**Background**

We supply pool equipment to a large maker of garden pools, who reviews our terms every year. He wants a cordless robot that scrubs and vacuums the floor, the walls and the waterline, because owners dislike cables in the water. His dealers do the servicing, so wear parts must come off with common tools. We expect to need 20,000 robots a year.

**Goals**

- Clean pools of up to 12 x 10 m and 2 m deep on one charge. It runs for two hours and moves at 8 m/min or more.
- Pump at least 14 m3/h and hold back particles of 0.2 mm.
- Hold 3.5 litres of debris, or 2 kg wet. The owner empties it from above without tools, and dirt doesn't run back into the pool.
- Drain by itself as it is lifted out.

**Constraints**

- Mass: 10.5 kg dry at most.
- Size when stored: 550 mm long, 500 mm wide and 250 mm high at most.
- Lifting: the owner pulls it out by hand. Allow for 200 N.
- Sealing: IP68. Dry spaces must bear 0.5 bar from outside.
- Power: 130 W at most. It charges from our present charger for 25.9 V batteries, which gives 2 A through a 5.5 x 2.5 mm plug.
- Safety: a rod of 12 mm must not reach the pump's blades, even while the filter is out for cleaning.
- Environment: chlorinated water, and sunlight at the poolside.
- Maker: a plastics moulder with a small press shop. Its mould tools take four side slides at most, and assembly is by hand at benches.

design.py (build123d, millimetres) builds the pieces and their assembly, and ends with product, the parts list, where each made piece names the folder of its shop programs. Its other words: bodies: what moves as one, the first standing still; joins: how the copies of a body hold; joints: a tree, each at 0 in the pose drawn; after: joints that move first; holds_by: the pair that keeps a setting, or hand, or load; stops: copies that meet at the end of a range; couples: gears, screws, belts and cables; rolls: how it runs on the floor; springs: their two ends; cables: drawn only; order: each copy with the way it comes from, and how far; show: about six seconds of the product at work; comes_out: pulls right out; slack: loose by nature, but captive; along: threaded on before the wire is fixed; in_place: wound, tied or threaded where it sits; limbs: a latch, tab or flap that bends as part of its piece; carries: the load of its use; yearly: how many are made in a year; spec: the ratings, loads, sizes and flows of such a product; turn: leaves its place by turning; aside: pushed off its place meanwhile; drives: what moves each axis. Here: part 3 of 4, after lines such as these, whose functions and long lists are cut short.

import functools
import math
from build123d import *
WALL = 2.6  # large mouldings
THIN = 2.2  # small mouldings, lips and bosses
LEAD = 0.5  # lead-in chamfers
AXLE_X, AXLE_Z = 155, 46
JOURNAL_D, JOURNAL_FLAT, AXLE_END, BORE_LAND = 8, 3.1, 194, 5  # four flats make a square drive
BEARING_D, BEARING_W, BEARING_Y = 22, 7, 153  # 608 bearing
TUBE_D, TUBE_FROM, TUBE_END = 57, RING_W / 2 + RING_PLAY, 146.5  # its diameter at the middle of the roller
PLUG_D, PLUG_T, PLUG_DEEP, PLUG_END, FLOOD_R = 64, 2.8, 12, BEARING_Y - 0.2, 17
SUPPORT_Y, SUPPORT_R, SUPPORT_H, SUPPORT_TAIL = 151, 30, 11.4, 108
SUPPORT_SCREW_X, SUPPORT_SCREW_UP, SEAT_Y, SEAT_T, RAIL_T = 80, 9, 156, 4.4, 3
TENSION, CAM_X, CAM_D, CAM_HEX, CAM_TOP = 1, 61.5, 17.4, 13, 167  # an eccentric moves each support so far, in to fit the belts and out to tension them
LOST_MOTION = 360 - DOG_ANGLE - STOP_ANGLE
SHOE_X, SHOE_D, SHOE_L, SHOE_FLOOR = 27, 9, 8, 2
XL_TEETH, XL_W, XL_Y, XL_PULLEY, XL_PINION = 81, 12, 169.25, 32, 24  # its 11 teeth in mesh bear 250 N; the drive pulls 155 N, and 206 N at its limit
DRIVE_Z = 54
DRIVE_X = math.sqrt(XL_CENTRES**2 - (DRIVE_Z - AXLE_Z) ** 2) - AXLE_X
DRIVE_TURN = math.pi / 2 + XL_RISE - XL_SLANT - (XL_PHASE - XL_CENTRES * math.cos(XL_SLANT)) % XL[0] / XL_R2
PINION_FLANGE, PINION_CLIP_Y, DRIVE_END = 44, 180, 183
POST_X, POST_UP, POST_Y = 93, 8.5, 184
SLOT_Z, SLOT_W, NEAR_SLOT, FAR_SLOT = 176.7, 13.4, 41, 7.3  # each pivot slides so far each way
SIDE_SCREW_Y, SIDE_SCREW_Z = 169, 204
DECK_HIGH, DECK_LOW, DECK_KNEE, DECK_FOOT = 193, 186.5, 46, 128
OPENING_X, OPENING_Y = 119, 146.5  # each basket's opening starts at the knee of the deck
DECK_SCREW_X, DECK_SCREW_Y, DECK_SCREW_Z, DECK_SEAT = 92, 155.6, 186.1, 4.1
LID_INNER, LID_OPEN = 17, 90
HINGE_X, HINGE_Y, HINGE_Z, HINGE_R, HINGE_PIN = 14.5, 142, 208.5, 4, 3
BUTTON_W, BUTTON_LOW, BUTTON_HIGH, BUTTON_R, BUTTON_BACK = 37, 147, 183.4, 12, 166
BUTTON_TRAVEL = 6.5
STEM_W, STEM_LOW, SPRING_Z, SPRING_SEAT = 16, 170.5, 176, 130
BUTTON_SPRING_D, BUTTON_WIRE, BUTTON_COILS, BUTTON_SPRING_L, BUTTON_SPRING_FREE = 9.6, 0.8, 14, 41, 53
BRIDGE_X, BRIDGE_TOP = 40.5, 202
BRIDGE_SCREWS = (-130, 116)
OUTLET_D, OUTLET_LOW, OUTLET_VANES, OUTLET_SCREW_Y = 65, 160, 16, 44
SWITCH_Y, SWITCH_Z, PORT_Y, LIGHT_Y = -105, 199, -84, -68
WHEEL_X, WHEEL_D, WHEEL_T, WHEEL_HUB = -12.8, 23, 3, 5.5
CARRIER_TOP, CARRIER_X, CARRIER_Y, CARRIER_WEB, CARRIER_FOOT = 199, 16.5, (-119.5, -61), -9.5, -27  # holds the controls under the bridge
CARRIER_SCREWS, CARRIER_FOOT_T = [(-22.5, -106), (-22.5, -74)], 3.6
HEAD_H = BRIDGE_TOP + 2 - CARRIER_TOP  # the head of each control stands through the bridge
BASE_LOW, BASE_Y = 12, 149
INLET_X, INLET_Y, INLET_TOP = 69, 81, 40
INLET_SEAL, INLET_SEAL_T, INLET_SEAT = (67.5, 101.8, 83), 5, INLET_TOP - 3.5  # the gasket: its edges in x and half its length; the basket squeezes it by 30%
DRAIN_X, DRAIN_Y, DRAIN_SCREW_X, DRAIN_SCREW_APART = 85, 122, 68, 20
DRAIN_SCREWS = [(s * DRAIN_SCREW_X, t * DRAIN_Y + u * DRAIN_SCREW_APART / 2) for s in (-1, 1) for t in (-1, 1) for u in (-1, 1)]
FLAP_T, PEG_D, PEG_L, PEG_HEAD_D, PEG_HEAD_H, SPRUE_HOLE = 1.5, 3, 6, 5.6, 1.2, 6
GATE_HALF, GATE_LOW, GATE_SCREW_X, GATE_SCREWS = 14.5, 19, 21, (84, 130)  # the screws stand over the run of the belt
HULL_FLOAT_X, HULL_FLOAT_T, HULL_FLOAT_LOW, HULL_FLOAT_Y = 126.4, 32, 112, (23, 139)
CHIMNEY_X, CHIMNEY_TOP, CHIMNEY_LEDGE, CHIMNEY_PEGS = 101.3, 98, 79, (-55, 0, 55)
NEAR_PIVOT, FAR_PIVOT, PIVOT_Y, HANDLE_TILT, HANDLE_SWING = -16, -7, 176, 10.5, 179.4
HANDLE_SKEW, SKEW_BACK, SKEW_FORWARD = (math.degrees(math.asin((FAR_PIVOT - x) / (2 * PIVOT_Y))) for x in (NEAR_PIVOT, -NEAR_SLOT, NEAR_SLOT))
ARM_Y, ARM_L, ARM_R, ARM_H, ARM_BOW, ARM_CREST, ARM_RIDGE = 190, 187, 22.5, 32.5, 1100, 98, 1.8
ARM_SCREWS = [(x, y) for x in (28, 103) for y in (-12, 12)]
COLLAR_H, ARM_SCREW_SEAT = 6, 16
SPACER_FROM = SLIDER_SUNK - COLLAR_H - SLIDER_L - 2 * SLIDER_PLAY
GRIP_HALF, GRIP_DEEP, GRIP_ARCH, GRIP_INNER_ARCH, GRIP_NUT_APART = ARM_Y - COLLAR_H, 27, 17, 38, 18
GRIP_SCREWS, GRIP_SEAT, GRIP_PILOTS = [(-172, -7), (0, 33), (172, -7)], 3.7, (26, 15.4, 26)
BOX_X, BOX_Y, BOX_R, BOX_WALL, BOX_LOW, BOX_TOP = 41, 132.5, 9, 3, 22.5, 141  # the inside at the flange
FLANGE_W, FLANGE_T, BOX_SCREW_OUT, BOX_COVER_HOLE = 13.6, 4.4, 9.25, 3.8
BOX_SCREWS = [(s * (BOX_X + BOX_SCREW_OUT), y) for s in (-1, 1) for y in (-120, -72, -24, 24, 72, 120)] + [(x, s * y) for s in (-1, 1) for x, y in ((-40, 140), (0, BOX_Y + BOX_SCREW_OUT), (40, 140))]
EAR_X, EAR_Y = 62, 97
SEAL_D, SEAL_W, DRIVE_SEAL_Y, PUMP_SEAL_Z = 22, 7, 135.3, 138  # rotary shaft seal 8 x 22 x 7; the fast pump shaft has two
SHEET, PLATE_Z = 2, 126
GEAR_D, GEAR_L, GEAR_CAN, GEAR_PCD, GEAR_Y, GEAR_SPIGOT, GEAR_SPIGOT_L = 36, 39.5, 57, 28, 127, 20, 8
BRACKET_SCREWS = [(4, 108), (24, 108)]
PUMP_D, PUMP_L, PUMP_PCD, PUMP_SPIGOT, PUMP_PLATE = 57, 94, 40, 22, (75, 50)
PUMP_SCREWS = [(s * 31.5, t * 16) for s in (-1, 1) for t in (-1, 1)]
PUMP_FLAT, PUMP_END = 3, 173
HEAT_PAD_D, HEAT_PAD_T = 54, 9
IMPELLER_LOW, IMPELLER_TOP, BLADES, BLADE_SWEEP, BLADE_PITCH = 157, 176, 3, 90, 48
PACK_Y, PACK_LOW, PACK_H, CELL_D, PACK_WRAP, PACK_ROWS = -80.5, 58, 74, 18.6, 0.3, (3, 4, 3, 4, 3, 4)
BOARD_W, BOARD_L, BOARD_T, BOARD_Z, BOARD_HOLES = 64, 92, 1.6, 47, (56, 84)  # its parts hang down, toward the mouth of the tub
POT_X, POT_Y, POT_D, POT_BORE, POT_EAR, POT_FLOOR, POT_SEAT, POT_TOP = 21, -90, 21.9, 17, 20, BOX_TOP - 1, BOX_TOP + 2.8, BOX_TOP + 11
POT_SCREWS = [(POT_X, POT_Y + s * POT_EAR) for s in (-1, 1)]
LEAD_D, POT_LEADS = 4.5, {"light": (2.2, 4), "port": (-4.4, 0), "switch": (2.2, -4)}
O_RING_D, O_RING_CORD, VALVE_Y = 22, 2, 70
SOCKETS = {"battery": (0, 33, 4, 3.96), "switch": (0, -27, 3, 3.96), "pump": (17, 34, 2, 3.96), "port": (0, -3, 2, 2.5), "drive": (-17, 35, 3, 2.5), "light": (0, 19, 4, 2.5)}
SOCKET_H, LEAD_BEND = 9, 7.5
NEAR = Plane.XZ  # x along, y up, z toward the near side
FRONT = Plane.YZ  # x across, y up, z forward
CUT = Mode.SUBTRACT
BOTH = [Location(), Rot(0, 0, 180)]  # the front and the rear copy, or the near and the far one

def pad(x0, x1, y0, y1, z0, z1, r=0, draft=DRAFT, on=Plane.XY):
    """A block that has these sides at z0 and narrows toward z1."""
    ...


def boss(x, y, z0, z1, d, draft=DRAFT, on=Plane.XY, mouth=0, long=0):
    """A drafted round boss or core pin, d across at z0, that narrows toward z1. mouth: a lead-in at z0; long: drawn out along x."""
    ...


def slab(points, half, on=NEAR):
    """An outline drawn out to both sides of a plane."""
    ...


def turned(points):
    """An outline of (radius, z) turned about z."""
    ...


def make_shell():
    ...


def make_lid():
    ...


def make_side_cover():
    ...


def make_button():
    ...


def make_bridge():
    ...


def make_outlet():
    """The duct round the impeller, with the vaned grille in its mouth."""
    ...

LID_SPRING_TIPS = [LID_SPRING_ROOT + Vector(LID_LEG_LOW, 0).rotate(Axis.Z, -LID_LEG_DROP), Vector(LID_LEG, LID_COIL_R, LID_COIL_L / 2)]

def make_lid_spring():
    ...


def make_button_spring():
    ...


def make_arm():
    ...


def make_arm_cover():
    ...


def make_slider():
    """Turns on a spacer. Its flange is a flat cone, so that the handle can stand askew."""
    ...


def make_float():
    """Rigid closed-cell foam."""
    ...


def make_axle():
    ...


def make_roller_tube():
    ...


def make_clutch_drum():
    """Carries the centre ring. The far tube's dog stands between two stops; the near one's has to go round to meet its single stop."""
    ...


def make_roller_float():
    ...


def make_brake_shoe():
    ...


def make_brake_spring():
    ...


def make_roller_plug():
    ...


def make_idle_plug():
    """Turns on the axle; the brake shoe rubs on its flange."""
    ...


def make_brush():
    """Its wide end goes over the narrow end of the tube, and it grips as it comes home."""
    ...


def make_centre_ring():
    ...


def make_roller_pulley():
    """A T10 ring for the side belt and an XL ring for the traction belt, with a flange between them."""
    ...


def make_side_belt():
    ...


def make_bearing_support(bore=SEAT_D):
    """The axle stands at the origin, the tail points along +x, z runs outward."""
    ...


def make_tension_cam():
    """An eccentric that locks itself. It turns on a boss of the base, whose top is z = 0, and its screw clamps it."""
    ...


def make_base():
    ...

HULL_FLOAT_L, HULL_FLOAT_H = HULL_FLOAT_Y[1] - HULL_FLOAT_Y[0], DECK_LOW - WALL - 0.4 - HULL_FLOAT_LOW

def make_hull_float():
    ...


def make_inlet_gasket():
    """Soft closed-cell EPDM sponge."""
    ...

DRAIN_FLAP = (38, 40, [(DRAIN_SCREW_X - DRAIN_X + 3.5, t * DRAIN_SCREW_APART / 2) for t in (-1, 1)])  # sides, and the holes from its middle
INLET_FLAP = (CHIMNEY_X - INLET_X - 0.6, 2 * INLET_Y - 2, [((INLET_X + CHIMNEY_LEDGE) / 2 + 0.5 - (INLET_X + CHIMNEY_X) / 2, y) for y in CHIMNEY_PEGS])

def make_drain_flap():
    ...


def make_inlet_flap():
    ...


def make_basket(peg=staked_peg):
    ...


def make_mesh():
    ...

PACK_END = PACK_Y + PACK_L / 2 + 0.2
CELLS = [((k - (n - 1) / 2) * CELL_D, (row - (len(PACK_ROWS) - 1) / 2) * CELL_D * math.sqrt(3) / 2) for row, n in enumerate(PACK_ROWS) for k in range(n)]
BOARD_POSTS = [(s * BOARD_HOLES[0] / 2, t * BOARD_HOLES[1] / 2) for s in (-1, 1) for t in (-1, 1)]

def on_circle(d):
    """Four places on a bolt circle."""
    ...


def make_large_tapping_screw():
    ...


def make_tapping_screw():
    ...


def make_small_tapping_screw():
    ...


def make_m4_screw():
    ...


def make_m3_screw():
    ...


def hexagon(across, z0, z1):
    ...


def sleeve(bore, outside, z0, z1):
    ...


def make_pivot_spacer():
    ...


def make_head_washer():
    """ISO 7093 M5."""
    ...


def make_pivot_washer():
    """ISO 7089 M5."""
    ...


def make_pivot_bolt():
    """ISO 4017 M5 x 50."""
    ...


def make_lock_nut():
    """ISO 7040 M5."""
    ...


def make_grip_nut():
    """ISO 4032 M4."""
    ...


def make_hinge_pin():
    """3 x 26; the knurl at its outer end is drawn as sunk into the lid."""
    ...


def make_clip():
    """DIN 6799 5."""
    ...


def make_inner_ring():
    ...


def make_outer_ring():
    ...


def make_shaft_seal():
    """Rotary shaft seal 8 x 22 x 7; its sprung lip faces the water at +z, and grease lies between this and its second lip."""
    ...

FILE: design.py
def make_pump_motor():
    """Brushed motor with ball bearings; z = 0 is its front face."""
    r = PUMP_D / 2
    with BuildPart() as motor:
        add(turned([(0, -PUMP_L), (r - 1, -PUMP_L), (r, 1 - PUMP_L), (r, 18 - PUMP_L), (r - 0.4, 18 - PUMP_L), (r - 0.4, -10), (r, -10), (r, -0.6), (r - 0.6, 0), (PUMP_SPIGOT / 2, 0), (PUMP_SPIGOT / 2, 4.5), (PUMP_SPIGOT / 2 - LEAD, 5), (0, 5)]))
        add([boss(x, y, 0, -10, 4, 0) for x, y in on_circle(PUMP_PCD)] + [boss(0, 0, 6, -20, JOURNAL_D + 0.2, 0)], mode=CUT)
    return motor.part


def make_pump_shaft():
    face = PLATE_Z - SHEET
    end, r = PUMP_END - face, JOURNAL_D / 2
    with BuildPart() as shaft:
        add(turned([(0, -20), (r, -20), (r, end - 1.2), (r - 0.6, end), (2, end), (2, end - 10), (0, end - 10)]))
        add(pad(PUMP_FLAT, 6, -r, r, IMPELLER_LOW - face - 1, end + 1, draft=0), mode=CUT)
    return shaft.part


def make_battery():
    """21 cells of size 18650, nested and glued. Their wrap takes in the nickel strips, the insulation and, at the top, the protection board."""
    ends = {y: max(x for x, at in CELLS if at == y) for _, y in CELLS}
    rows = sorted(ends)
    side = [(ends[y], y) for y in (rows[0], rows[1], rows[-1])]
    with BuildPart() as battery:
        with BuildSketch():
            Polygon(*side, *[(-x, y) for x, y in side[::-1]], align=None)
            offset(amount=CELL_D / 2 + PACK_WRAP)
        extrude(amount=PACK_H)
    return battery.part


def make_o_ring():
    with BuildPart() as ring:
        Torus((O_RING_D + O_RING_CORD) / 2, O_RING_CORD / 2)
    return ring.part


def make_relief_valve():
    """z = 0 is the panel's face; its inside is left out."""
    with BuildPart() as valve:
        add([hexagon(17, 0.8, 5), turned([(0, -9), (5.3, -9), (6, -8.3), (6, 1), (7.8, 1), (7.8, 9), (7, 10), (0, 10)])])
    return valve.part


def make_valve_seal():
    return sleeve(12, 16.4, 0, 1)


def make_valve_nut():
    with BuildPart() as nut:
        add(hexagon(18, -BOX_WALL - 5, -BOX_WALL))
        Cylinder(6, 20, mode=CUT)
    return nut.part


def make_switch():
    """Sealed changeover switch that snaps into a panel; z = 0 is the panel's face."""
    with BuildPart() as switch:
        add([pad(-7, 8, -7.2, 7.2, 0, -15, draft=0), pad(-7, 9.5, -10.5, 10.5, 0, HEAD_H, 1.5), pad(-6, 7, -7, 7, HEAD_H, HEAD_H + 3, 2, 10)])
        for s in (-1, 1):  # sprung barbs
            add(slab([(s * 7, -15), (s * 9, -15), (s * 9, -6), (s * 9.7, -WALL - 0.05), (s * 9.1, -WALL - 0.05), (s * 9.1, -0.6), (s * 8.2, -0.6), (s * 8.2, -14), (s * 7, -14)], 3, FRONT))
        add([boss(0, SWITCH_Z - CARRIER_TOP, -8, 0, 4.1, 0, FRONT), Rot(0, 0, 90) * boss(2, 0, HEAD_H + 3, HEAD_H + 2, 3.5, long=4)], mode=CUT)
    return switch.part


def make_switch_shaft():
    with BuildPart() as shaft:
        add(boss(0, 0, 0, -WHEEL_X, 4, 0))
        add(pad(1.5, 3, -3, 3, -1, WHEEL_HUB, draft=0), mode=CUT)
    return shaft.part


def make_port():
    """Sealed socket for a 5.5 x 2.5 plug, M12; z = 0 is the panel's face."""
    with BuildPart() as port:
        add(turned([(0, -14), (6, -14), (6, 0), (6.9, 0), (6.9, HEAD_H), (3.15, HEAD_H), (3.15, HEAD_H - 10), (1.22, HEAD_H - 10), (1.22, HEAD_H - 2), (0, HEAD_H - 2)]))
    return port.part


def make_port_nut():
    with BuildPart() as nut:
        add(hexagon(14, -WALL - 4.3, -WALL))
        Cylinder(6, 20, mode=CUT)
    return nut.part

def make_light():
    """Snaps into a panel; z = 0 is the panel's face."""
    barb = [(1, -11), (2.7, -11), (2.7, -6), (3.3, -WALL - 0.05), (2.7, -WALL - 0.05), (2.7, -0.6), (1.9, -0.6), (1.9, -10), (1, -10)]
    with BuildPart() as light:
        add(boss(0, 0, 0, HEAD_H + 0.5, 7.5, 3, long=23.5))
        fillet(light.faces().sort_by(Axis.Z)[-1].edges(), 1.5)
        add(boss(0, 0, 0, -11, 5.4, 0, long=21.4))
        for x in (-7, 7):
            add([pad(x - 2, x + 2, s * 1.2, s * 4, 0, -12, draft=0) for s in (-1, 1)], mode=CUT)
            add([Pos(x, 0) * slab([(s * y, z) for y, z in barb], 1.5, FRONT) for s in (-1, 1)])
    return light.part


def make_heat_pad():
    return boss(0, 0, 0, HEAT_PAD_T, HEAT_PAD_D, 0)


# Places
def facing(x, y, z, way):
    return Plane((x, y, z), z_dir=way).location


UP, DOWN, FORWARD, BACK, FAR_SIDE, NEAR_SIDE = (0, 0, 1), (0, 0, -1), (1, 0, 0), (-1, 0, 0), (0, 1, 0), (0, -1, 0)
SIDES = (-1, 1)  # near, far
FLIP = Rot(0, 180, 0)
ROLLER_ENDS = [Plane((end * AXLE_X, 0, AXLE_Z), UP, (0, s, 0)).location for end in (1, -1) for s in SIDES]
NEAR_ENDS, FAR_ENDS = ROLLER_ENDS[::2], ROLLER_ENDS[1::2]
SUPPORTS = [Plane((end * AXLE_X, s * SUPPORT_Y, AXLE_Z), (-end, 0, 0), (0, s, 0)).location for end in (1, -1) for s in SIDES]
CAMS = [Plane((end * CAM_X, s * SEAT_Y, AXLE_Z + TENSION), UP, (0, s, 0)).location for end in (1, -1) for s in SIDES]
SHOES = [support * Pos(SHOE_X, 0, TUBE_END + PLUG_T - SUPPORT_Y) for support in SUPPORTS[::2]]
DRIVE_AXIS = Plane((DRIVE_X, 0, DRIVE_Z), (math.cos(DRIVE_TURN), 0, math.sin(DRIVE_TURN)), FAR_SIDE).location
GEAR_FACE = Plane((DRIVE_X, GEAR_Y, DRIVE_Z), BACK, FAR_SIDE).location
PUMP_FACE = Pos(0, 0, PLATE_Z - SHEET)
BEARINGS = [end * Pos(0, 0, BEARING_Y) for end in ROLLER_ENDS] + [DRIVE_AXIS * Pos(0, 0, SEAT_Y - BEARING_W)]
SEALS = [Pos(0, 0, PUMP_SEAL_Z), DRIVE_AXIS * Pos(0, 0, DRIVE_SEAL_Y), Pos(0, 0, PUMP_SEAL_Z + SEAL_W)]
VALVE = Pos(0, VALVE_Y, BOX_TOP)
WHEEL = Plane((WHEEL_X, SWITCH_Y, SWITCH_Z), UP, FORWARD).location
BOARD = Pos(0, PACK_Y, BOARD_Z) * FLIP
INLET_FLAPS = [turn * Pos((INLET_X + CHIMNEY_X) / 2, 0, CHIMNEY_TOP) for turn in BOTH]
DRAIN_FLAPS = [turn * Pos(DRAIN_X - 3.5, s * DRAIN_Y, BASE_LOW - FLAP_T) for turn in BOTH for s in SIDES]
HINGES = [turn * NEAR.location * Pos(HINGE_X, HINGE_Z, s * HINGE_Y) for turn in BOTH for s in SIDES]
HINGE_PINS = [turn * facing(HINGE_X, -s * (HINGE_Y - 13), HINGE_Z, (0, -s, 0)) for turn in BOTH for s in SIDES]
HANDLE_LINE = Pos((NEAR_PIVOT + FAR_PIVOT) / 2, 0, SLOT_Z) * Rot(0, 0, -HANDLE_SKEW)
HANDLE = HANDLE_LINE * Rot(0, -HANDLE_TILT, 0)
ARMS = [HANDLE * Plane((0, s * ARM_Y, 0), BACK, (0, s, 0)).location for s in SIDES]
GRIP = HANDLE * Plane((-ARM_L, 0, 0), FAR_SIDE, UP).location
GRIP_BOLTS = [arm * Pos(ARM_L + s * GRIP_NUT_APART / 2, 0, -COLLAR_H) for arm in ARMS for s in SIDES]
SPACERS = [arm * Pos(0, 0, SPACER_FROM) for arm in ARMS]
SIDE_NAMES = {-1: "near", 1: "far"}
SCREWS = {
    "Large tapping screw": {
        "box": [Pos(s * EAR_X, t * EAR_Y, BOX_LOW + FLANGE_T) for s in SIDES for t in SIDES],
        "drive support": [facing(DRIVE_X + s * GATE_SCREW_X, SEAT_Y + SEAT_T, z, FAR_SIDE) for s in SIDES for z in GATE_SCREWS],
        **{f"{name} supports": [facing(s * SUPPORT_SCREW_X, side * (SEAT_Y + SEAT_T), AXLE_Z + t * SUPPORT_SCREW_UP, (0, side, 0)) for s in SIDES for t in SIDES] for side, name in SIDE_NAMES.items()},
        **{f"{name} cover": [facing(s * POST_X, side * (POST_Y + THIN), AXLE_Z + POST_UP, (0, side, 0)) for s in SIDES] for side, name in SIDE_NAMES.items()},
        "deck": [Pos(s * DECK_SCREW_X, t * DECK_SCREW_Y, DECK_SCREW_Z + DECK_SEAT) for s in SIDES for t in SIDES],
        **{f"{name} cams": [cam * Pos(0, 0, SEAT_T) for cam in CAMS[k::2]] for k, name in enumerate(SIDE_NAMES.values())},
    },
    "Tapping screw": {
        "bracket": [facing(x, y, PLATE_Z - SHEET, DOWN) for x, y in BRACKET_SCREWS],
        "pump plate": [facing(x, y, PLATE_Z - SHEET, DOWN) for x, y in PUMP_SCREWS],
        "box cover": [facing(x, y, BOX_LOW - SHEET, DOWN) for x, y in BOX_SCREWS],
        "grip": [GRIP * Pos(x, y, GRIP_SEAT) for x, y in GRIP_SCREWS],
        **{f"{name} side": [facing(0, side * SIDE_SCREW_Y, SIDE_SCREW_Z, (0, side, 0))] for side, name in SIDE_NAMES.items()},
    },
    "Small tapping screw": {
        "board": [BOARD * Pos(x, y, BOARD_T) for x, y in BOARD_POSTS],
        **{f"{name} arm cover": [arm * Pos(x, y, ARM_SCREW_SEAT - 2) * FLIP for x, y in ARM_SCREWS] for arm, name in zip(ARMS, SIDE_NAMES.values())},
        "carrier": [Pos(x, y, BOX_TOP + CARRIER_FOOT_T) for x, y in CARRIER_SCREWS],
        "potting cup": [Pos(x, y, POT_SEAT + THIN) for x, y in POT_SCREWS],
        "outlet": [Pos(0, s * OUTLET_SCREW_Y, DECK_HIGH + THIN) for s in SIDES],
        "bridge": [Pos(0, y, DECK_HIGH + THIN) for y in BRIDGE_SCREWS],
        "drain flaps": [facing(x, y, BASE_LOW - FLAP_T, DOWN) for x, y in DRAIN_SCREWS],
    },
    "M4 screw": {
        "pump motor": [Pos(x, y, PLATE_Z) for x, y in on_circle(PUMP_PCD)],
        "impeller": [Pos(0, 0, IMPELLER_TOP + 0.8)],
        "near arm": [bolt * Pos(0, 0, WALL) for bolt in GRIP_BOLTS[:2]],
        "far arm": [bolt * Pos(0, 0, WALL) for bolt in GRIP_BOLTS[2:]],
    },
    "M3 screw": {"gear motor": [GEAR_FACE * Pos(x, y, SHEET) for x, y in on_circle(GEAR_PCD)]},
}


def places(piece):
    return [place for use in SCREWS[piece].values() for place in use]


def screws(*uses):
    """The copies of the screws that serve these uses."""
    return [f"{piece}-{k}" for piece, kinds in SCREWS.items() for k, use in enumerate((use for use in kinds for _ in kinds[use]), 1) if use in uses]


def copies(pieces, *numbers):
    return [f"{piece}-{k}" for piece in pieces.split(", ") for k in numbers or (1,)]


def put(names, way=None, travel=30):
    return {"put": names, "from": list(way), "travel": travel} if way else {"put": names}


def drive_in(use):
    """The step that drives the screws of one use."""
    first = next(kinds[use][0] for kinds in SCREWS.values() if use in kinds)
    return put(screws(use), tuple(first.z_axis.direction), 35)


def group(name, *steps):
    return {"group": name, "steps": list(steps)}


def point(place, at=(0, 0, 0)):
    return [round(v, 2) for v in (place * Pos(at)).position]


def made(folder, material, finish, **more):
    return {"folder": folder, "material": material, "finish": finish, **more}


def bought(name, material, finish, grams, **more):
    return {"bought": name, "material": material, "finish": finish, "grams": grams, **more}


def stainless(name):
    return {"bought": name, "material": "stainless steel 316", "finish": "stainless steel"}


def thread(d, pitch, z0, z1, at=((0, 0),), male=False):
    return [{"male": male, "d": d, "pitch": pitch, "from": [x, y, z0], "to": [x, y, z1]} for x, y in at]


def cable(d, colour, *points):
    return {"d": d, "finish": f"{colour} plastic", "through": [["frame", [round(v, 2) for v in at], [round(v, 3) for v in way]] for at, way in points]}


def socket(name, pin):
    """Where a lead leaves its plug; pin counts from the middle of the socket."""
    x, y, _, pitch = SOCKETS[name]
    return Vector(point(BOARD, (x + pin * pitch, y, BOARD_T + SOCKET_H)))


def battery_lead(pin, d, colour):
    x, y, z = socket("battery", pin)
    end = PACK_END - 2
    return cable(d, colour, ((x, end, PACK_LOW), DOWN), ((x, end, z), DOWN), ((x, (y + end) / 2, z - (end - y) / 2), NEAR_SIDE), ((x, y, z), UP))


def pump_lead(s, colour):
    x, y, z = start = socket("pump", s / 2)
    way = Vector(-x, -y).normalized()
    turn, end = start + way * LEAD_BEND, -way * PUMP_D / 2
    return cable(2.2, colour, (start, DOWN), ((turn.X, turn.Y, z - LEAD_BEND), way), ((end.X, end.Y, z - 4), way))


def drive_lead(s, colour):
    x, y, z = start = socket("drive", s)
    low, lane, end = z - LEAD_BEND, PUMP_D / 2 + 6 - 1.2 * s, GEAR_Y - GEAR_L - GEAR_CAN + 8 - 2 * s
    return cable(1.8, colour, (start, DOWN), ((x + 5, y + 5, low), (0.7, 0.7, 0)), ((lane, -10, low), FAR_SIDE), ((lane, 12, low + 6), (0, 0.9, 0.45)), ((12, end, DRIVE_Z), BACK), ((DRIVE_X + GEAR_D / 2 - 0.1, end, DRIVE_Z), BACK))


def control_lead(name, start, deep, lane, d, *colours):
    """The sheath ends under the potting. The cores run over the battery, down the corner that it leaves free, and under the board, with slack to plug them outside the tub."""
    x, y = POT_X + POT_LEADS[name][0], POT_Y + POT_LEADS[name][1]
    cores = []
    for k, colour in enumerate(colours):
        pin = k - (len(colours) - 1) / 2
        top, corner, plug = Vector(x + 0.8 * pin, y), Vector(*lane) + Vector(0.5, 0.85) * pin * d, socket(name, pin)
        over, under = (corner - top).normalized(), (Vector(plug.X, plug.Y) - corner).normalized()
        high, low = Vector(0, 0, POT_FLOOR - 6), Vector(0, 0, plug.Z - LEAD_BEND)
        cores.append(cable(d, colour, (top + Vector(0, 0, POT_FLOOR), DOWN), (top + over * 6 + high, over), (corner - over * 6 + high, over), (corner + high - Vector(0, 0, 6), DOWN), (corner + Vector(0, 0, plug.Z), DOWN),
                           (corner + under * LEAD_BEND + low, under), (plug - (under + Vector(UP)) * LEAD_BEND, under), (plug, UP)))
    return [cable(LEAD_D, "black", ((0, start, CARRIER_TOP - deep), DOWN), ((x, y, POT_TOP), DOWN), ((x, y, POT_FLOOR), DOWN)), *cores]


def roller_steps(n):
    """The halves of roller n, and the roller on its axle."""
    near, far = 2 * n - 1, 2 * n
    return [group(f"near half {n}", put(copies("Roller tube", near)), put(copies("Brush", near), FAR_SIDE, 150), put(copies("Roller float", n), NEAR_SIDE, 140), put(copies("Idle plug", n), NEAR_SIDE)),
            group(f"far half {n}", put(copies("Roller tube", far)), put(copies("Brush", far), NEAR_SIDE, 150), put(copies("Roller plug", n), FAR_SIDE)),
            group(f"drum {n}", put(copies("Clutch drum", n)), put(copies("Centre ring", n), FAR_SIDE)),
            group(f"roller {n}", put(copies("Axle", n)), put([f"@drum {n}"], NEAR_SIDE, 220), put([f"@far half {n}"], FAR_SIDE, 200), put([f"@near half {n}"], NEAR_SIDE, 200))]


def end_joints(n, end, s):
    """Button, lid and basket of one end."""
    button, lid, basket = f"{end} button", f"{end} lid", f"{end} basket"
    return [
        {"name": button, "type": "slide", "on": "frame", "moves": button, "at": [s * BUTTON_BACK, 0, SPRING_Z], "axis": [-s, 0, 0], "range": [0, BUTTON_TRAVEL]},
        {"name": lid, "type": "hinge", "on": "frame", "moves": lid, "at": [s * HINGE_X, 0, HINGE_Z], "axis": [0, -s, 0], "range": [0, LID_OPEN], "after": {button: BUTTON_TRAVEL}, "holds_by": [f"Button-{n}", f"Lid-{n}"]},
        {"name": basket, "type": "slide", "on": "frame", "moves": basket, "at": [s * (DECK_KNEE + OPENING_X) / 2, 0, DECK_LOW], "axis": list(UP), "range": [0, 180], "comes_out": True, "holds_by": "hand", "after": {button: BUTTON_TRAVEL, lid: LID_OPEN}},
    ]


def flap_limb(name, copy, place, sizes, root, way, opens):
    """A flap bends at its root, upward (way -1) or downward."""
    wide, long, _ = sizes
    return {"name": name, "of": copy, "box": [[root, -long, -1], [wide, long, FLAP_T + 1]], "at": point(place, (root, 0, FLAP_T * (way > 0))), "axis": list(place.y_axis.direction * way), "range": [0, opens]}


ORANGE, GREY, BLACK, WHITE = "#ff8a00 plastic", "#45474e plastic", "black plastic", "white plastic"
GEAR_MOTOR = "planetary gear motor 36 mm, 24 V 25 W, 45 rpm, 3 N m, spigot 20 x 8, stainless shaft 8 x 56 with a square end"
PUMP_MOTOR = "brushed DC motor 57 mm, 24 V 90 W, 2800 rpm, 0.22 N m, stainless shaft 8 mm"
VALVE_UNIT = "pressure relief valve M12 x 1.5 for battery housings, opens outward at 0.3 bar, IP68"
SWITCH = "rotary changeover switch 30 V 8 A, snap-in, IP68, with potted lead"
PORT = "charging socket 5.5 x 2.5, M12, 30 V 3 A, IP68, with potted lead"
ENDS = ((1, "front", 1), (2, "rear", -1))
GRIP_UP = tuple(GRIP.z_axis.direction)
UPRIGHT, DRIVE_RUN = 90 + HANDLE_TILT, 540
FAR_END, FAR_TRAVEL = point(HANDLE_LINE, (0, PIVOT_Y, 0)), [round(s * (FAR_SLOT + 0.15) - FAR_PIVOT, 2) for s in SIDES]
SKEW = [round(HANDLE_SKEW - SKEW_BACK, 2), round(HANDLE_SKEW - SKEW_FORWARD - 0.04, 2)]
ARM_OUT, ARM_IN = ([tuple(way * arm.z_axis.direction) for arm in ARMS] for way in (1, -1))

product = {
    "name": "Cordless pool-cleaning robot",
    "yearly": 20000,
    "pieces": {
        "Base": made("base", "ABS", BLACK),
        "Shell": made("shell", "ASA", ORANGE),
        "Lid": made("lid", "ASA", GREY),
        "Bridge": made("bridge", "ASA", GREY),
        "Outlet": made("outlet", "ASA", GREY),
        "Control carrier": made("control_carrier", "ASA", GREY),
        "Side cover": made("side_cover", "ASA", GREY),
        "Button": made("button", "acetal (POM)", GREY),
        "Button spring": made("button_spring", "stainless steel 304", "stainless steel"),
        "Lid spring": made("lid_spring", "stainless spring steel 301", "stainless steel"),
        "Switch wheel": made("switch_wheel", "acetal (POM)", GREY),
        "Port cap": made("port_cap", "TPE", "black rubber"),
        "Arm": made("arm", "ASA", GREY),
        "Arm cover": made("arm_cover", "ASA", GREY),
        "Slider": made("slider", "acetal (POM)", BLACK),
        "Upper grip": made("upper_grip", "ASA", GREY),
        "Lower grip": made("lower_grip", "ASA", GREY),
        "Float": made("float", "foam", WHITE),
        "Hull float": made("hull_float", "foam", "#303030 plastic"),
        "Roller float": made("roller_float", "foam", WHITE),
        "Axle": made("axle", "stainless steel 316", "stainless steel"),
        "Roller tube": made("roller_tube", "ABS", BLACK),
        "Roller plug": made("roller_plug", "acetal (POM)", "#e8dcc0 plastic"),
        "Idle plug": made("idle_plug", "acetal (POM)", "#e8dcc0 plastic"),
        "Clutch drum": made("clutch_drum", "acetal (POM)", BLACK),
        "Brake shoe": made("brake_shoe", "TPU", BLACK),
        "Brake spring": made("brake_spring", "stainless steel 304", "stainless steel"),
        "Brush": made("brush", "TPE", "black rubber"),
        "Centre ring": made("centre_ring", "foam", "#8b8d92 plastic"),
        "Roller pulley": made("roller_pulley", "acetal (POM)", WHITE),
        "Drive pulley": made("drive_pulley", "acetal (POM)", WHITE),
        "Bearing support": made("bearing_support", "PP-GF30", BLACK),
        "Tension cam": made("tension_cam", "PP-GF30", BLACK),
        "Drive support": made("drive_support", "PP-GF30", BLACK),
        "Drain flap": made("drain_flap", "silicone", "#d8d8d2 plastic"),
        "Inlet flap": made("inlet_flap", "silicone", "#d8d8d2 plastic"),
        "Inlet gasket": made("inlet_gasket", "foam", "#303030 plastic"),
        "Basket": made("basket", "PP", "#6b6e75 plastic", set=True),
        "Motor tub": made("motor_tub", "PP-GF30", BLACK),
        "Box cover": made("box_cover", "stainless steel 316", "stainless steel"),
        "Potting cup": made("potting_cup", "ABS", BLACK),
        "Gasket": made("gasket", "rubber NBR", "black rubber"),
        "Battery pad": made("battery_pad", "foam", "#303030 plastic"),
        "Board tray": made("board_tray", "PP-GF30", BLACK),
        "Board": made("board", "FR4", "green plastic"),
        "Pump plate": made("pump_plate", "galvanised steel DX51D", "zinc steel"),
        "Motor bracket": made("motor_bracket", "galvanised steel DX51D", "zinc steel"),
        "Impeller": made("impeller", "PA6-GF30", BLACK),
        "Mesh": bought("polyester filter mesh 180 um, cut and welded to a sleeve", "PET", WHITE, 8, flexible=True),
        "Side belt": bought("toothed belt T10-800, 12 wide, corded polyurethane", "rubber", "#c9cf9a plastic", 42, flexible=True),
        "Traction belt": bought("toothed belt 162XL, 12 wide, corded polyurethane", "rubber", "black rubber", 11, flexible=True),
        "Gearbox": bought(GEAR_MOTOR, "steel", "steel", 200, threads=thread(3, 0.5, 0, -7, on_circle(GEAR_PCD))),
        "Gear motor": bought(GEAR_MOTOR, "steel", "zinc steel", 225),
        "Drive shaft": bought(GEAR_MOTOR, "stainless steel 316", "stainless steel", 26),
        "Pump motor": bought(PUMP_MOTOR, "steel", "zinc steel", 1050, threads=thread(4, 0.7, 0, -10, on_circle(PUMP_PCD))),
        "Pump shaft": bought(PUMP_MOTOR, "stainless steel 316", "stainless steel", 26, threads=thread(4, 0.7, PUMP_END - PLATE_Z + SHEET, PUMP_END - PLATE_Z + SHEET - 10)),
        "Shaft seal": bought("rotary shaft seal 8 x 22 x 7, type AS, two lips, NBR, stainless spring, packed with grease", "rubber NBR", "black rubber", 5.1),
        "Battery": bought("lithium-ion battery pack 7S3P 18650, 25.9 V 7.8 Ah, with protection board and thermistor", "steel", "#2f6fc0 plastic", 1110),
        "Heat pad": bought("silicone gap pad 54 x 9, 5 W/mK", "silicone", "#8a8f99 plastic", 55),
        "Potting": bought("epoxy potting compound", "epoxy", BLACK, 2.5),
        "O-ring": {"bought": "ORING 22x2", "material": "rubber NBR", "finish": "black rubber"},
        "Relief valve": bought(VALVE_UNIT, "PA6", BLACK, 4, threads=thread(12, 1.5, 0.8, -9, male=True)),
        "Valve seal": bought(VALVE_UNIT, "rubber NBR", "black rubber", 0.2),
        "Valve nut": bought("locknut M12 x 1.5, nylon", "PA6", BLACK, 1, threads=thread(12, 1.5, -BOX_WALL, -BOX_WALL - 5)),
        "Switch": bought(SWITCH, "PA6", BLACK, 14),
        "Switch shaft": bought(SWITCH, "stainless steel 316", "stainless steel", 1),
        "Port": bought(PORT, "stainless steel 316", "stainless steel", 12, threads=thread(12, 1, 0, -14, male=True)),
        "Port nut": bought("panel nut M12 x 1", "stainless steel 316", "stainless steel", 2, threads=thread(12, 1, -WALL, -WALL - 4.3)),
        "Light": bought("RGB LED status light 3.3 V 60 mA, snap-in, IP68, with potted lead", "PC", "#9fc4ff plastic", 5),
        "Inner ring": stainless("BEARING 608"),
        "Outer ring": stainless("BEARING 608"),
        "Clip": stainless("DIN6799 5"),
        "Hinge pin": bought("knurled pin 3 x 26", "stainless steel 316", "stainless steel", 1.4),
        "Pivot bolt": stainless("ISO4017 M5x50"),
        "Pivot spacer": bought("spacer sleeve 5.3 x 8 x 40", "stainless steel 316", "stainless steel", 9),
        "Head washer": bought("large washer ISO 7093 M5, 15 x 1", "stainless steel 316", "stainless steel", 1.2),
        "Pivot washer": stainless("ISO7089 M5"),
        "Lock nut": stainless("ISO7040 M5"),
        "Grip nut": stainless("ISO4032 M4"),
        "Impeller washer": stainless("ISO7089 M4"),
        "Large tapping screw": stainless("TAPPING 4.2x13"),
        "Tapping screw": stainless("TAPPING 3.5x13"),
        "Small tapping screw": stainless("TAPPING 2.9x9.5"),
        "M4 screw": stainless("ISO7045 M4x10"),  # M4 and M3 screws have a nylon locking patch
        "M3 screw": stainless("ISO7045 M3x8"),
    },
    "bodies": {
        "frame": copies("Base"),
        "drive": copies("Drive shaft, Drive pulley") + copies("Inner ring, Clip", 5),
        "impeller": copies("Pump shaft, Impeller, Impeller washer") + screws("impeller"),
        **{f"{end} roller": copies("Axle, Clutch drum, Centre ring, Roller plug", n) + copies("Roller tube, Brush", 2 * n) + copies("Roller pulley, Clip, Inner ring", 2 * n - 1, 2 * n) for n, end, _ in ENDS},
        **{f"{end} near half": copies("Roller tube, Brush", 2 * n - 1) + copies("Idle plug, Roller float", n) for n, end, _ in ENDS},
        "far slider": copies("Slider", 2),
        "handle": copies("Upper grip, Lower grip, Slider") + copies("Arm, Arm cover, Float, Pivot bolt, Head washer, Pivot spacer, Pivot washer, Lock nut", 1, 2) + copies("Grip nut", 1, 2, 3, 4) + screws("grip", "near arm", "far arm", "near arm cover", "far arm cover"),
        **{f"{end} lid": copies("Lid", n) + copies("Hinge pin", 2 * n - 1, 2 * n) for n, end, _ in ENDS},
        **{f"{end} button": copies("Button", n) for n, end, _ in ENDS},
        **{f"{end} basket": copies("Basket, Mesh, Inlet flap", n) for n, end, _ in ENDS},
        "switch": copies("Switch shaft, Switch wheel"),
        "port cap": copies("Port cap"),
    },
    # Inner rings, pulleys and the switch's wheel are sliding fits, and are shut in.
    # The roller plugs are only pushed into their tubes; lugs drive them and the bearings shut them in
    "joins": [
        *[[f"Shaft seal-{k}", "Motor tub-1", "press"] for k in (1, 2, 3)],
        ["Outer ring-5", "Drive support-1", "press"],
        ["Clip-5", "Drive shaft-1", "snap"],
        ["Potting-1", "Potting cup-1", "glue"],
        ["Heat pad-1", "Pump motor-1", "glue"],  # both pads are self-adhesive
        ["Battery pad-1", "Battery-1", "glue"],
        *[join for k in range(1, 5) for axle in [f"Axle-{(k + 1) // 2}"] for join in (
            [f"Outer ring-{k}", f"Bearing support-{k}", "press"], [f"Clip-{k}", axle, "snap"],
            [f"Brush-{k}", f"Roller tube-{k}", "press"], [f"Hinge pin-{k}", f"Lid-{(k + 1) // 2}", "press"])],
        *[join for n in (1, 2) for join in (
            [f"Roller plug-{n}", f"Roller tube-{2 * n}", "press"], [f"Idle plug-{n}", f"Roller tube-{2 * n - 1}", "press"], [f"Centre ring-{n}", f"Clutch drum-{n}", "press"],
            [f"Basket-{n}", f"Mesh-{n}", "overmould"], [f"Basket-{n}", f"Inlet flap-{n}", "stake"], [f"Inlet gasket-{n}", "Base-1", "glue"])],
        ["Switch-1", "Control carrier-1", "snap"],
        ["Light-1", "Control carrier-1", "snap"],
    ],
    "joints": [
        {"name": "drive", "type": "hinge", "on": "frame", "moves": "drive", "at": [DRIVE_X, SEAT_Y, DRIVE_Z], "axis": list(FAR_SIDE)},
        *[{"name": f"{end} roller", "type": "hinge", "on": "frame", "moves": f"{end} roller", "at": [s * AXLE_X, 0, AXLE_Z], "axis": list(FAR_SIDE)} for _, end, s in ENDS],
        *[{"name": f"{end} clutch", "type": "hinge", "on": f"{end} roller", "moves": f"{end} near half", "at": [s * AXLE_X, -TUBE_END / 2, AXLE_Z], "axis": list(FAR_SIDE), "range": [0, LOST_MOTION],
           "holds_by": [f"Brake shoe-{n}", f"Idle plug-{n}"]} for n, end, s in ENDS],
        {"name": "impeller", "type": "hinge", "on": "frame", "moves": "impeller", "at": [0, 0, IMPELLER_LOW], "axis": list(UP)},
        # Each pivot bolt clamps a spacer, on which a slider turns. Each slider runs in its own slot, so that the handle can stand askew.
        {"name": "far slider", "type": "turn-slide", "on": "frame", "moves": "far slider", "at": FAR_END, "axis": list(FORWARD), "about": list(UP), "slack": True,
         "range": {"slide": FAR_TRAVEL, "turn": SKEW}, "after": {"handle": UPRIGHT}, "holds_by": "hand"},
        {"name": "handle", "type": "hinge", "on": "far slider", "moves": "handle", "at": FAR_END, "axis": list(ARM_OUT[1]), "range": [0, HANDLE_SWING], "holds_by": "hand"},
        *[joint for end in ENDS for joint in end_joints(*end)],
        {"name": "switch", "type": "hinge", "on": "frame", "moves": "switch", "at": [WHEEL_X, SWITCH_Y, SWITCH_Z], "axis": list(FORWARD), "range": [0, 90], "holds_by": ["Switch shaft-1", "Switch-1"]},
        {"name": "port cap", "type": "slide", "on": "frame", "moves": "port cap", "at": [0, PORT_Y, BRIDGE_TOP], "axis": list(UP), "range": [0, 30], "comes_out": True, "holds_by": ["Port cap-1", "Port-1"]},
    ],
    "stops": [
        *[{"joint": f"{end} button", "at": at, "between": [f"Button-{n}", "Shell-1"]} for n, end, _ in ENDS for at in (0, BUTTON_TRAVEL)],
        *[{"joint": f"{end} clutch", "at": at, "between": [f"Roller tube-{2 * n - 1}", f"Clutch drum-{n}"]} for n, end, _ in ENDS for at in (0, LOST_MOTION)],
        *[{"joint": f"{end} lid", "at": LID_OPEN, "between": [f"Lid-{n}", "Bridge-1"]} for n, end, _ in ENDS],
        *[{"joint": f"{end} basket", "at": 0, "between": [f"Basket-{n}", "Shell-1"]} for n, end, _ in ENDS],
        *[{"joint": "far slider.slide", "at": at, "between": ["Slider-2", "Shell-1"]} for at in FAR_TRAVEL],
        *[{"joint": "far slider.turn", "at": at, "between": ["Slider-1", "Shell-1"]} for at in SKEW],
        {"joint": "handle", "at": 0, "between": ["Lower grip-1", "Shell-1"]},
        {"joint": "handle", "at": HANDLE_SWING, "between": ["Upper grip-1", "Shell-1"]},
        {"joint": "port cap", "at": 0, "between": ["Port cap-1", "Port-1"]},
    ],
    "couples": [
        {"follows": "rear roller", "drive": "drive", "between": ["Roller pulley-4", "Drive pulley-1"], "belt": "Traction belt-1"},
        {"follows": "front roller", "drive": "rear roller", "between": ["Roller pulley-1", "Roller pulley-3"], "belt": "Side belt-1"},
        {"follows": "front roller", "drive": "rear roller", "between": ["Roller pulley-2", "Roller pulley-4"], "belt": "Side belt-2"},
    ],
    "rolls": {"along": list(FORWARD), "wheels": [[f"{end} roller", f"Brush-{2 * n}"] for n, end, _ in ENDS], "driven_by": "rear roller"},  # the near brushes follow through their clutches
    "drives": [
        {"joint": "drive", "by": ["Gearbox-1", "Drive shaft-1"], "rated": 3, "peak": 4, "speed": 270},
        {"joint": "impeller", "by": ["Pump motor-1", "Pump shaft-1"], "rated": 0.22, "peak": 0.3, "speed": 16800},
    ],
    "limbs": [
        *[flap_limb(f"{end} inlet", f"Inlet flap-{n}", INLET_FLAPS[n - 1], INLET_FLAP, CHIMNEY_LEDGE - (INLET_X + CHIMNEY_X) / 2, -1, 70) for n, end, _ in ENDS],
        *[flap_limb(f"drain {k}", f"Drain flap-{k}", place, DRAIN_FLAP, -9, 1, 20) for k, place in enumerate(DRAIN_FLAPS, 1)],  # on the floor; lifted out, they open to 60
    ],
    "springs": [
        *[{"copy": f"Button spring-{n}", "from": ["frame", [s * SPRING_SEAT, 0, SPRING_Z]], "to": [f"{end} button", [s * (SPRING_SEAT + BUTTON_SPRING_L), 0, SPRING_Z]]} for n, end, s in ENDS],
        *[{"copy": f"Lid spring-{k + 1}", "from": ["frame", point(hinge, LID_SPRING_TIPS[0])], "to": [f"{ENDS[k // 2][1]} lid", point(hinge, LID_SPRING_TIPS[1])]} for k, hinge in enumerate(HINGES)],
    ],
    # Rails: VBAT, 25.9 V (21 to 29.4) from the battery through its protection board and an 8 A fuse, 5 A; VM, the same behind the switch;
    # charge, 30 V, 2 A, from the port through a 3 A fuse, a MOSFET, a diode and the switch when it is off;
    # 3.3 V, 0.5 A, from a step-down converter that VM or the port feeds, so that the controller reads the thermistor, gates the charge (0 to 45 C) and lights the light.
    # Pump motor, 3.5 A at most, and 3.1 A while VM is above 27 V: low-side MOSFET with shunt, two 0.75 mm2 leads. Gear motor, 1 A, limited to 1.2 A: DRV8870 bridge with shunt, two 0.5 mm2 leads; the controller reverses it at a stall.
    # 130 W is the most that it draws. At work the pump takes about 75 W and the drive 15 W, which 202 Wh give for two hours.
    # Battery: two 0.75 mm2 leads and its thermistor's lead to an analogue input. The gyroscope and the Bluetooth controller are on the board.
    # Switch (3 cores; it cuts both motors and is the stop), port (2 cores) and light (4 cores, three outputs): a cable each, through the potting cup.
    "cables": [
        battery_lead(1.5, 2.2, "red"), battery_lead(0.5, 1.4, "white"), battery_lead(-1.5, 2.2, "black"),
        pump_lead(1, "red"), pump_lead(-1, "black"), drive_lead(-1, "red"), drive_lead(1, "black"),
        *control_lead("switch", SWITCH_Y, 15, (34.2, -126), 1.8, "yellow", "red", "orange"), *control_lead("port", PORT_Y, 14, (35.2, -119), 1.8, "red", "black"),
        *control_lead("light", LIGHT_Y, 11, (37.3, -121.5), 1.2, "white", "red", "green", "blue"),
    ],
    "order": [
        group("gear motor", put(copies("Gearbox, Gear motor, Drive shaft")), put(copies("Motor bracket"), FAR_SIDE, 100), drive_in("gear motor")),
        group("pump", put(copies("Pump motor, Pump shaft")), put(copies("Pump plate"), UP, 60), drive_in("pump motor")),
        group("board", put(copies("Board tray")), put(copies("Board"), DOWN, 40), drive_in("board")),
        group("battery", put(copies("Battery")), put(copies("Battery pad"), DOWN)),
        group("switch", put(copies("Switch, Switch shaft")), put(copies("Switch wheel"), BACK)),
        group("controls", put(copies("Control carrier")), put(["@switch"], UP), put(copies("Port"), UP), put(copies("Port nut"), DOWN), put(copies("Light"), UP)),
        group("potting cup", put(copies("Potting cup")), {"put": copies("Potting"), "in_place": "poured"}, put(copies("O-ring"), DOWN)),
        # The seal of the drive goes on from outside, over a sleeve on the shaft. The board comes last, and is plugged in the open mouth of the tub
        group("motor box", put(copies("Motor tub")), put(copies("Relief valve, Valve seal"), UP), put(copies("Valve nut"), DOWN, 120),
              put(["@potting cup"], UP), put(["@controls"], UP), drive_in("potting cup"), drive_in("carrier"),
              {"put": ["@gear motor"], "path": [[0, BOX_Y - DRIVE_END - 4, 0], [0, 0, -110]]}, drive_in("bracket"), put(copies("Shaft seal", 2), FAR_SIDE, 55),
              put(["@pump"], DOWN, 160), drive_in("pump plate"), put(copies("Shaft seal", 1), UP, 40), put(copies("Shaft seal", 3), UP, 40),
              put(["@battery"], DOWN, 120), put(["@board"], DOWN, 50), *[put(copies(piece), DOWN) for piece in ("Heat pad", "Gasket", "Box cover")], drive_in("box cover"),
              put(copies("Impeller"), UP), put(copies("Impeller washer"), UP), drive_in("impeller")),
        *[group(f"support {k}", put(copies("Bearing support", k)), put(copies("Outer ring, Inner ring", k), (0, s, 0)), *[put(copies(piece, (k + 1) // 2), FAR_SIDE) for piece in ("Brake spring", "Brake shoe") if s > 0])
          for k, s in enumerate((1, -1, 1, -1), 1)],
        group("drive support", put(copies("Drive support")), put(copies("Outer ring, Inner ring", 5), FAR_SIDE)),
        *roller_steps(1), *roller_steps(2),
        *[group(f"{end} basket", put(copies("Mesh", n)), put(copies("Basket", n), DOWN, 170), put(copies("Inlet flap", n), UP, 110)) for n, end, _ in ENDS],  # the frame is moulded round its mesh
        group("handle", put(copies("Lower grip")), put(copies("Float", 1, 2), GRIP_UP, 60), put(copies("Grip nut", 1, 2, 3, 4), GRIP_UP), put(copies("Upper grip"), GRIP_UP), drive_in("grip"),
              *[step for k, (way, side) in enumerate(zip(ARM_OUT, SIDE_NAMES.values()), 1) for step in (put(copies("Arm", k), way), drive_in(f"{side} arm"), put(copies("Head washer", k), way), put(copies("Arm cover", k), way), drive_in(f"{side} arm cover"))]),
        group("shell", put(copies("Shell")),
              *[{"put": copies(piece, n), "path": path} for n, _, s in ENDS for piece, path in (("Button", [[-6 * s, 0, 0], [0, 0, -120]]), ("Button spring", [[0, 0, -11], [-10 * s, 0, 0], [0, 0, -100]]))],
              put(["@handle"], BACK, 200),
              *[put(copies(piece, k), ways[k - 1], travel) for k in (1, 2) for piece, ways, travel in (("Slider", ARM_IN, 20), ("Pivot spacer", ARM_IN, 45), ("Pivot bolt", ARM_OUT, 60), ("Pivot washer", ARM_IN, 20), ("Lock nut", ARM_IN, 20))]),
        group("bridge", put(copies("Bridge")), put(copies("Lid spring", 1, 2, 3, 4), UP), *[put(copies("Lid", n), UP, 40) for n in (1, 2)], put(copies("Hinge pin", 1, 4), FAR_SIDE), put(copies("Hinge pin", 2, 3), NEAR_SIDE)),
        put(copies("Base")), put(copies("Drain flap", 1, 2, 3, 4), DOWN), drive_in("drain flaps"), put(copies("Inlet gasket", 1, 2), UP, 170), put(["@motor box"], UP, 190),
        put(["@drive support"], FAR_SIDE, 45), drive_in("drive support"), drive_in("box"), put(copies("Drive pulley"), FAR_SIDE, 40), put(copies("Clip", 5), tuple(DRIVE_AXIS.x_axis.direction), 15),
        # The eccentrics hold the supports in while the belts go on, and are then turned out: the rear far one for the traction belt, the front ones for the side belts
        *[put([f"@support {k}"], FAR_SIDE) for k in (2, 4)], put(copies("Tension cam", 2, 4), FAR_SIDE), drive_in("far cams"), *[put([f"@roller {n}"], NEAR_SIDE, 400) for n in (1, 2)],
        *[put([f"@support {k}"], NEAR_SIDE, 50) for k in (1, 3)], put(copies("Tension cam", 1, 3), NEAR_SIDE), drive_in("near cams"), put(copies("Traction belt"), FAR_SIDE, 40),
        put(copies("Roller pulley", 1, 3), NEAR_SIDE, 40), put(copies("Roller pulley", 2, 4), FAR_SIDE, 40), put(copies("Clip", 1, 2, 3, 4), UP, 15),
        *[step for k, (s, side) in enumerate(SIDE_NAMES.items(), 1) for step in (put(copies("Side belt", k), (0, s, 0)), drive_in(f"{side} supports"), put(copies("Side cover", k), (0, s, 0)), drive_in(f"{side} cover"))],
        put(copies("Hull float", 1, 2, 3, 4), UP, 80), put(["@shell"], UP, 130), drive_in("deck"), put(copies("Outlet"), UP, 60), drive_in("outlet"), *[put([f"@{end} basket"], UP, 180) for _, end, _ in ENDS],
        {**put(["@bridge"], UP, 50), "aside": {f"Button-{n}": [-s * BUTTON_TRAVEL, 0, 0] for n, _, s in ENDS}}, drive_in("bridge"), drive_in("near side"), drive_in("far side"), put(copies("Port cap"), UP),
    ],

    "show": [
        {"move": {"switch": 90, "handle": UPRIGHT}, "light": True, "seconds": 0.8},
        {"move": {"drive": DRIVE_RUN, "impeller": 2880, "far slider.turn": -3, "front inlet": 60, "rear inlet": 60}, "seconds": 1.5, "steady": True},
        {"move": {"drive": DRIVE_RUN - LOST_MOTION * XL_PULLEY / XL_PINION, "front clutch": LOST_MOTION, "rear clutch": LOST_MOTION, "impeller": 5040, "far slider.turn": 8}, "seconds": 1.1, "steady": True},
        {"move": {"drive": 0, "impeller": 5760}, "seconds": 0.4, "steady": True},
        {"move": {"switch": 0, "far slider.turn": 0, "front inlet": 0, "rear inlet": 0}, "seconds": 0.3},
        {"move": {"handle": 0, "front button": BUTTON_TRAVEL, "rear button": BUTTON_TRAVEL}, "seconds": 0.6},
        {"move": {"front lid": LID_OPEN, "rear lid": LID_OPEN}, "seconds": 0.7},
        {"move": {"front basket": 170, "rear basket": 170}, "seconds": 0.8},
    ],
    "carries": [{"on": copies("Basket", 1, 2), "newtons": 20}],
    "spec": {
        "grams": 9500, "size": [None, 2 * (ARM_Y + ARM_H), None], "volts": 25.9, "watts": 130, "ip": 68, "run_hours": 2,
        "flows": [  # the water goes on through the mesh to the impeller and the outlet
            *[{"of": "water", "bar": 0.02, "in": [s * (INLET_X + 16), 0, BASE_LOW + 3], "out": [s * (INLET_X + 5), 0, CHIMNEY_TOP + 45], "open": {f"{end} inlet": 60}, "shut": {f"{end} inlet": 0}, "bore": 15} for _, end, s in ENDS],
        ],
        "loads": [{"in": "Motor tub-1", "bar": 0.5}, {"joint": "drive", "newton_metres": 3}, {"on": "Upper grip-1", "newtons": 200, "way": list(-HANDLE.x_axis.direction)}],
    },
}

if __name__ == "__main__":
    lid, button, side_cover, basket, mesh = make_lid(), make_button(), make_side_cover(), make_basket(), make_mesh()
    arm, arm_cover, slider, foam, hull_float = make_arm(), make_arm_cover(), make_slider(), make_float(), make_hull_float()
    axle, tube, plug, brush, ring, pulley = make_axle(), make_roller_tube(), make_roller_plug(), make_brush(), make_centre_ring(), make_roller_pulley()
    support, side_belt, inner_ring, outer_ring, clip, seal = make_bearing_support(), make_side_belt(), make_inner_ring(), make_outer_ring(), make_clip(), make_shaft_seal()
    drain_flap, inlet_flap, lid_spring, button_spring, hinge_pin = make_drain_flap(), make_inlet_flap(), make_lid_spring(), make_button_spring(), make_hinge_pin()
    idle_plug, drum, roller_float, shoe, brake_spring, cam = make_idle_plug(), make_clutch_drum(), make_roller_float(), make_brake_shoe(), make_brake_spring(), make_tension_cam()
    inlet_gasket, head_washer = make_inlet_gasket(), make_head_washer()
    bolt, spacer, washer, lock_nut, grip_nut = make_pivot_bolt(), make_pivot_spacer(), make_pivot_washer(), make_lock_nut(), make_grip_nut()
    large, middle, small, m4, m3 = make_large_tapping_screw(), make_tapping_screw(), make_small_tapping_screw(), make_m4_screw(), make_m3_screw()
    assembly = Compound(children=[
        Location() * make_base(),  # Base-1
        *[turn * NEAR.location * Pos(HULL_FLOAT_X + HULL_FLOAT_T / 2, HULL_FLOAT_LOW + HULL_FLOAT_H / 2, s * sum(HULL_FLOAT_Y) / 2) * hull_float for turn in BOTH for s in SIDES],  # Hull float
        *[turn * Pos(0, 0, INLET_SEAT) * inlet_gasket for turn in BOTH],  # Inlet gasket
        Location() * make_shell(),  # Shell-1
        Location() * make_bridge(),  # Bridge-1
        Location() * make_outlet(),  # Outlet-1
        *[turn * lid for turn in BOTH],  # Lid
        *[place * hinge_pin for place in HINGE_PINS],  # Hinge pin
        *[hinge * lid_spring for hinge in HINGES],  # Lid spring
        *[turn * button for turn in BOTH],  # Button
        *[turn * facing(SPRING_SEAT, 0, SPRING_Z, FORWARD) * button_spring for turn in BOTH],  # Button spring
        *[turn * basket for turn in BOTH],  # Basket
        *[turn * mesh for turn in BOTH],  # Mesh
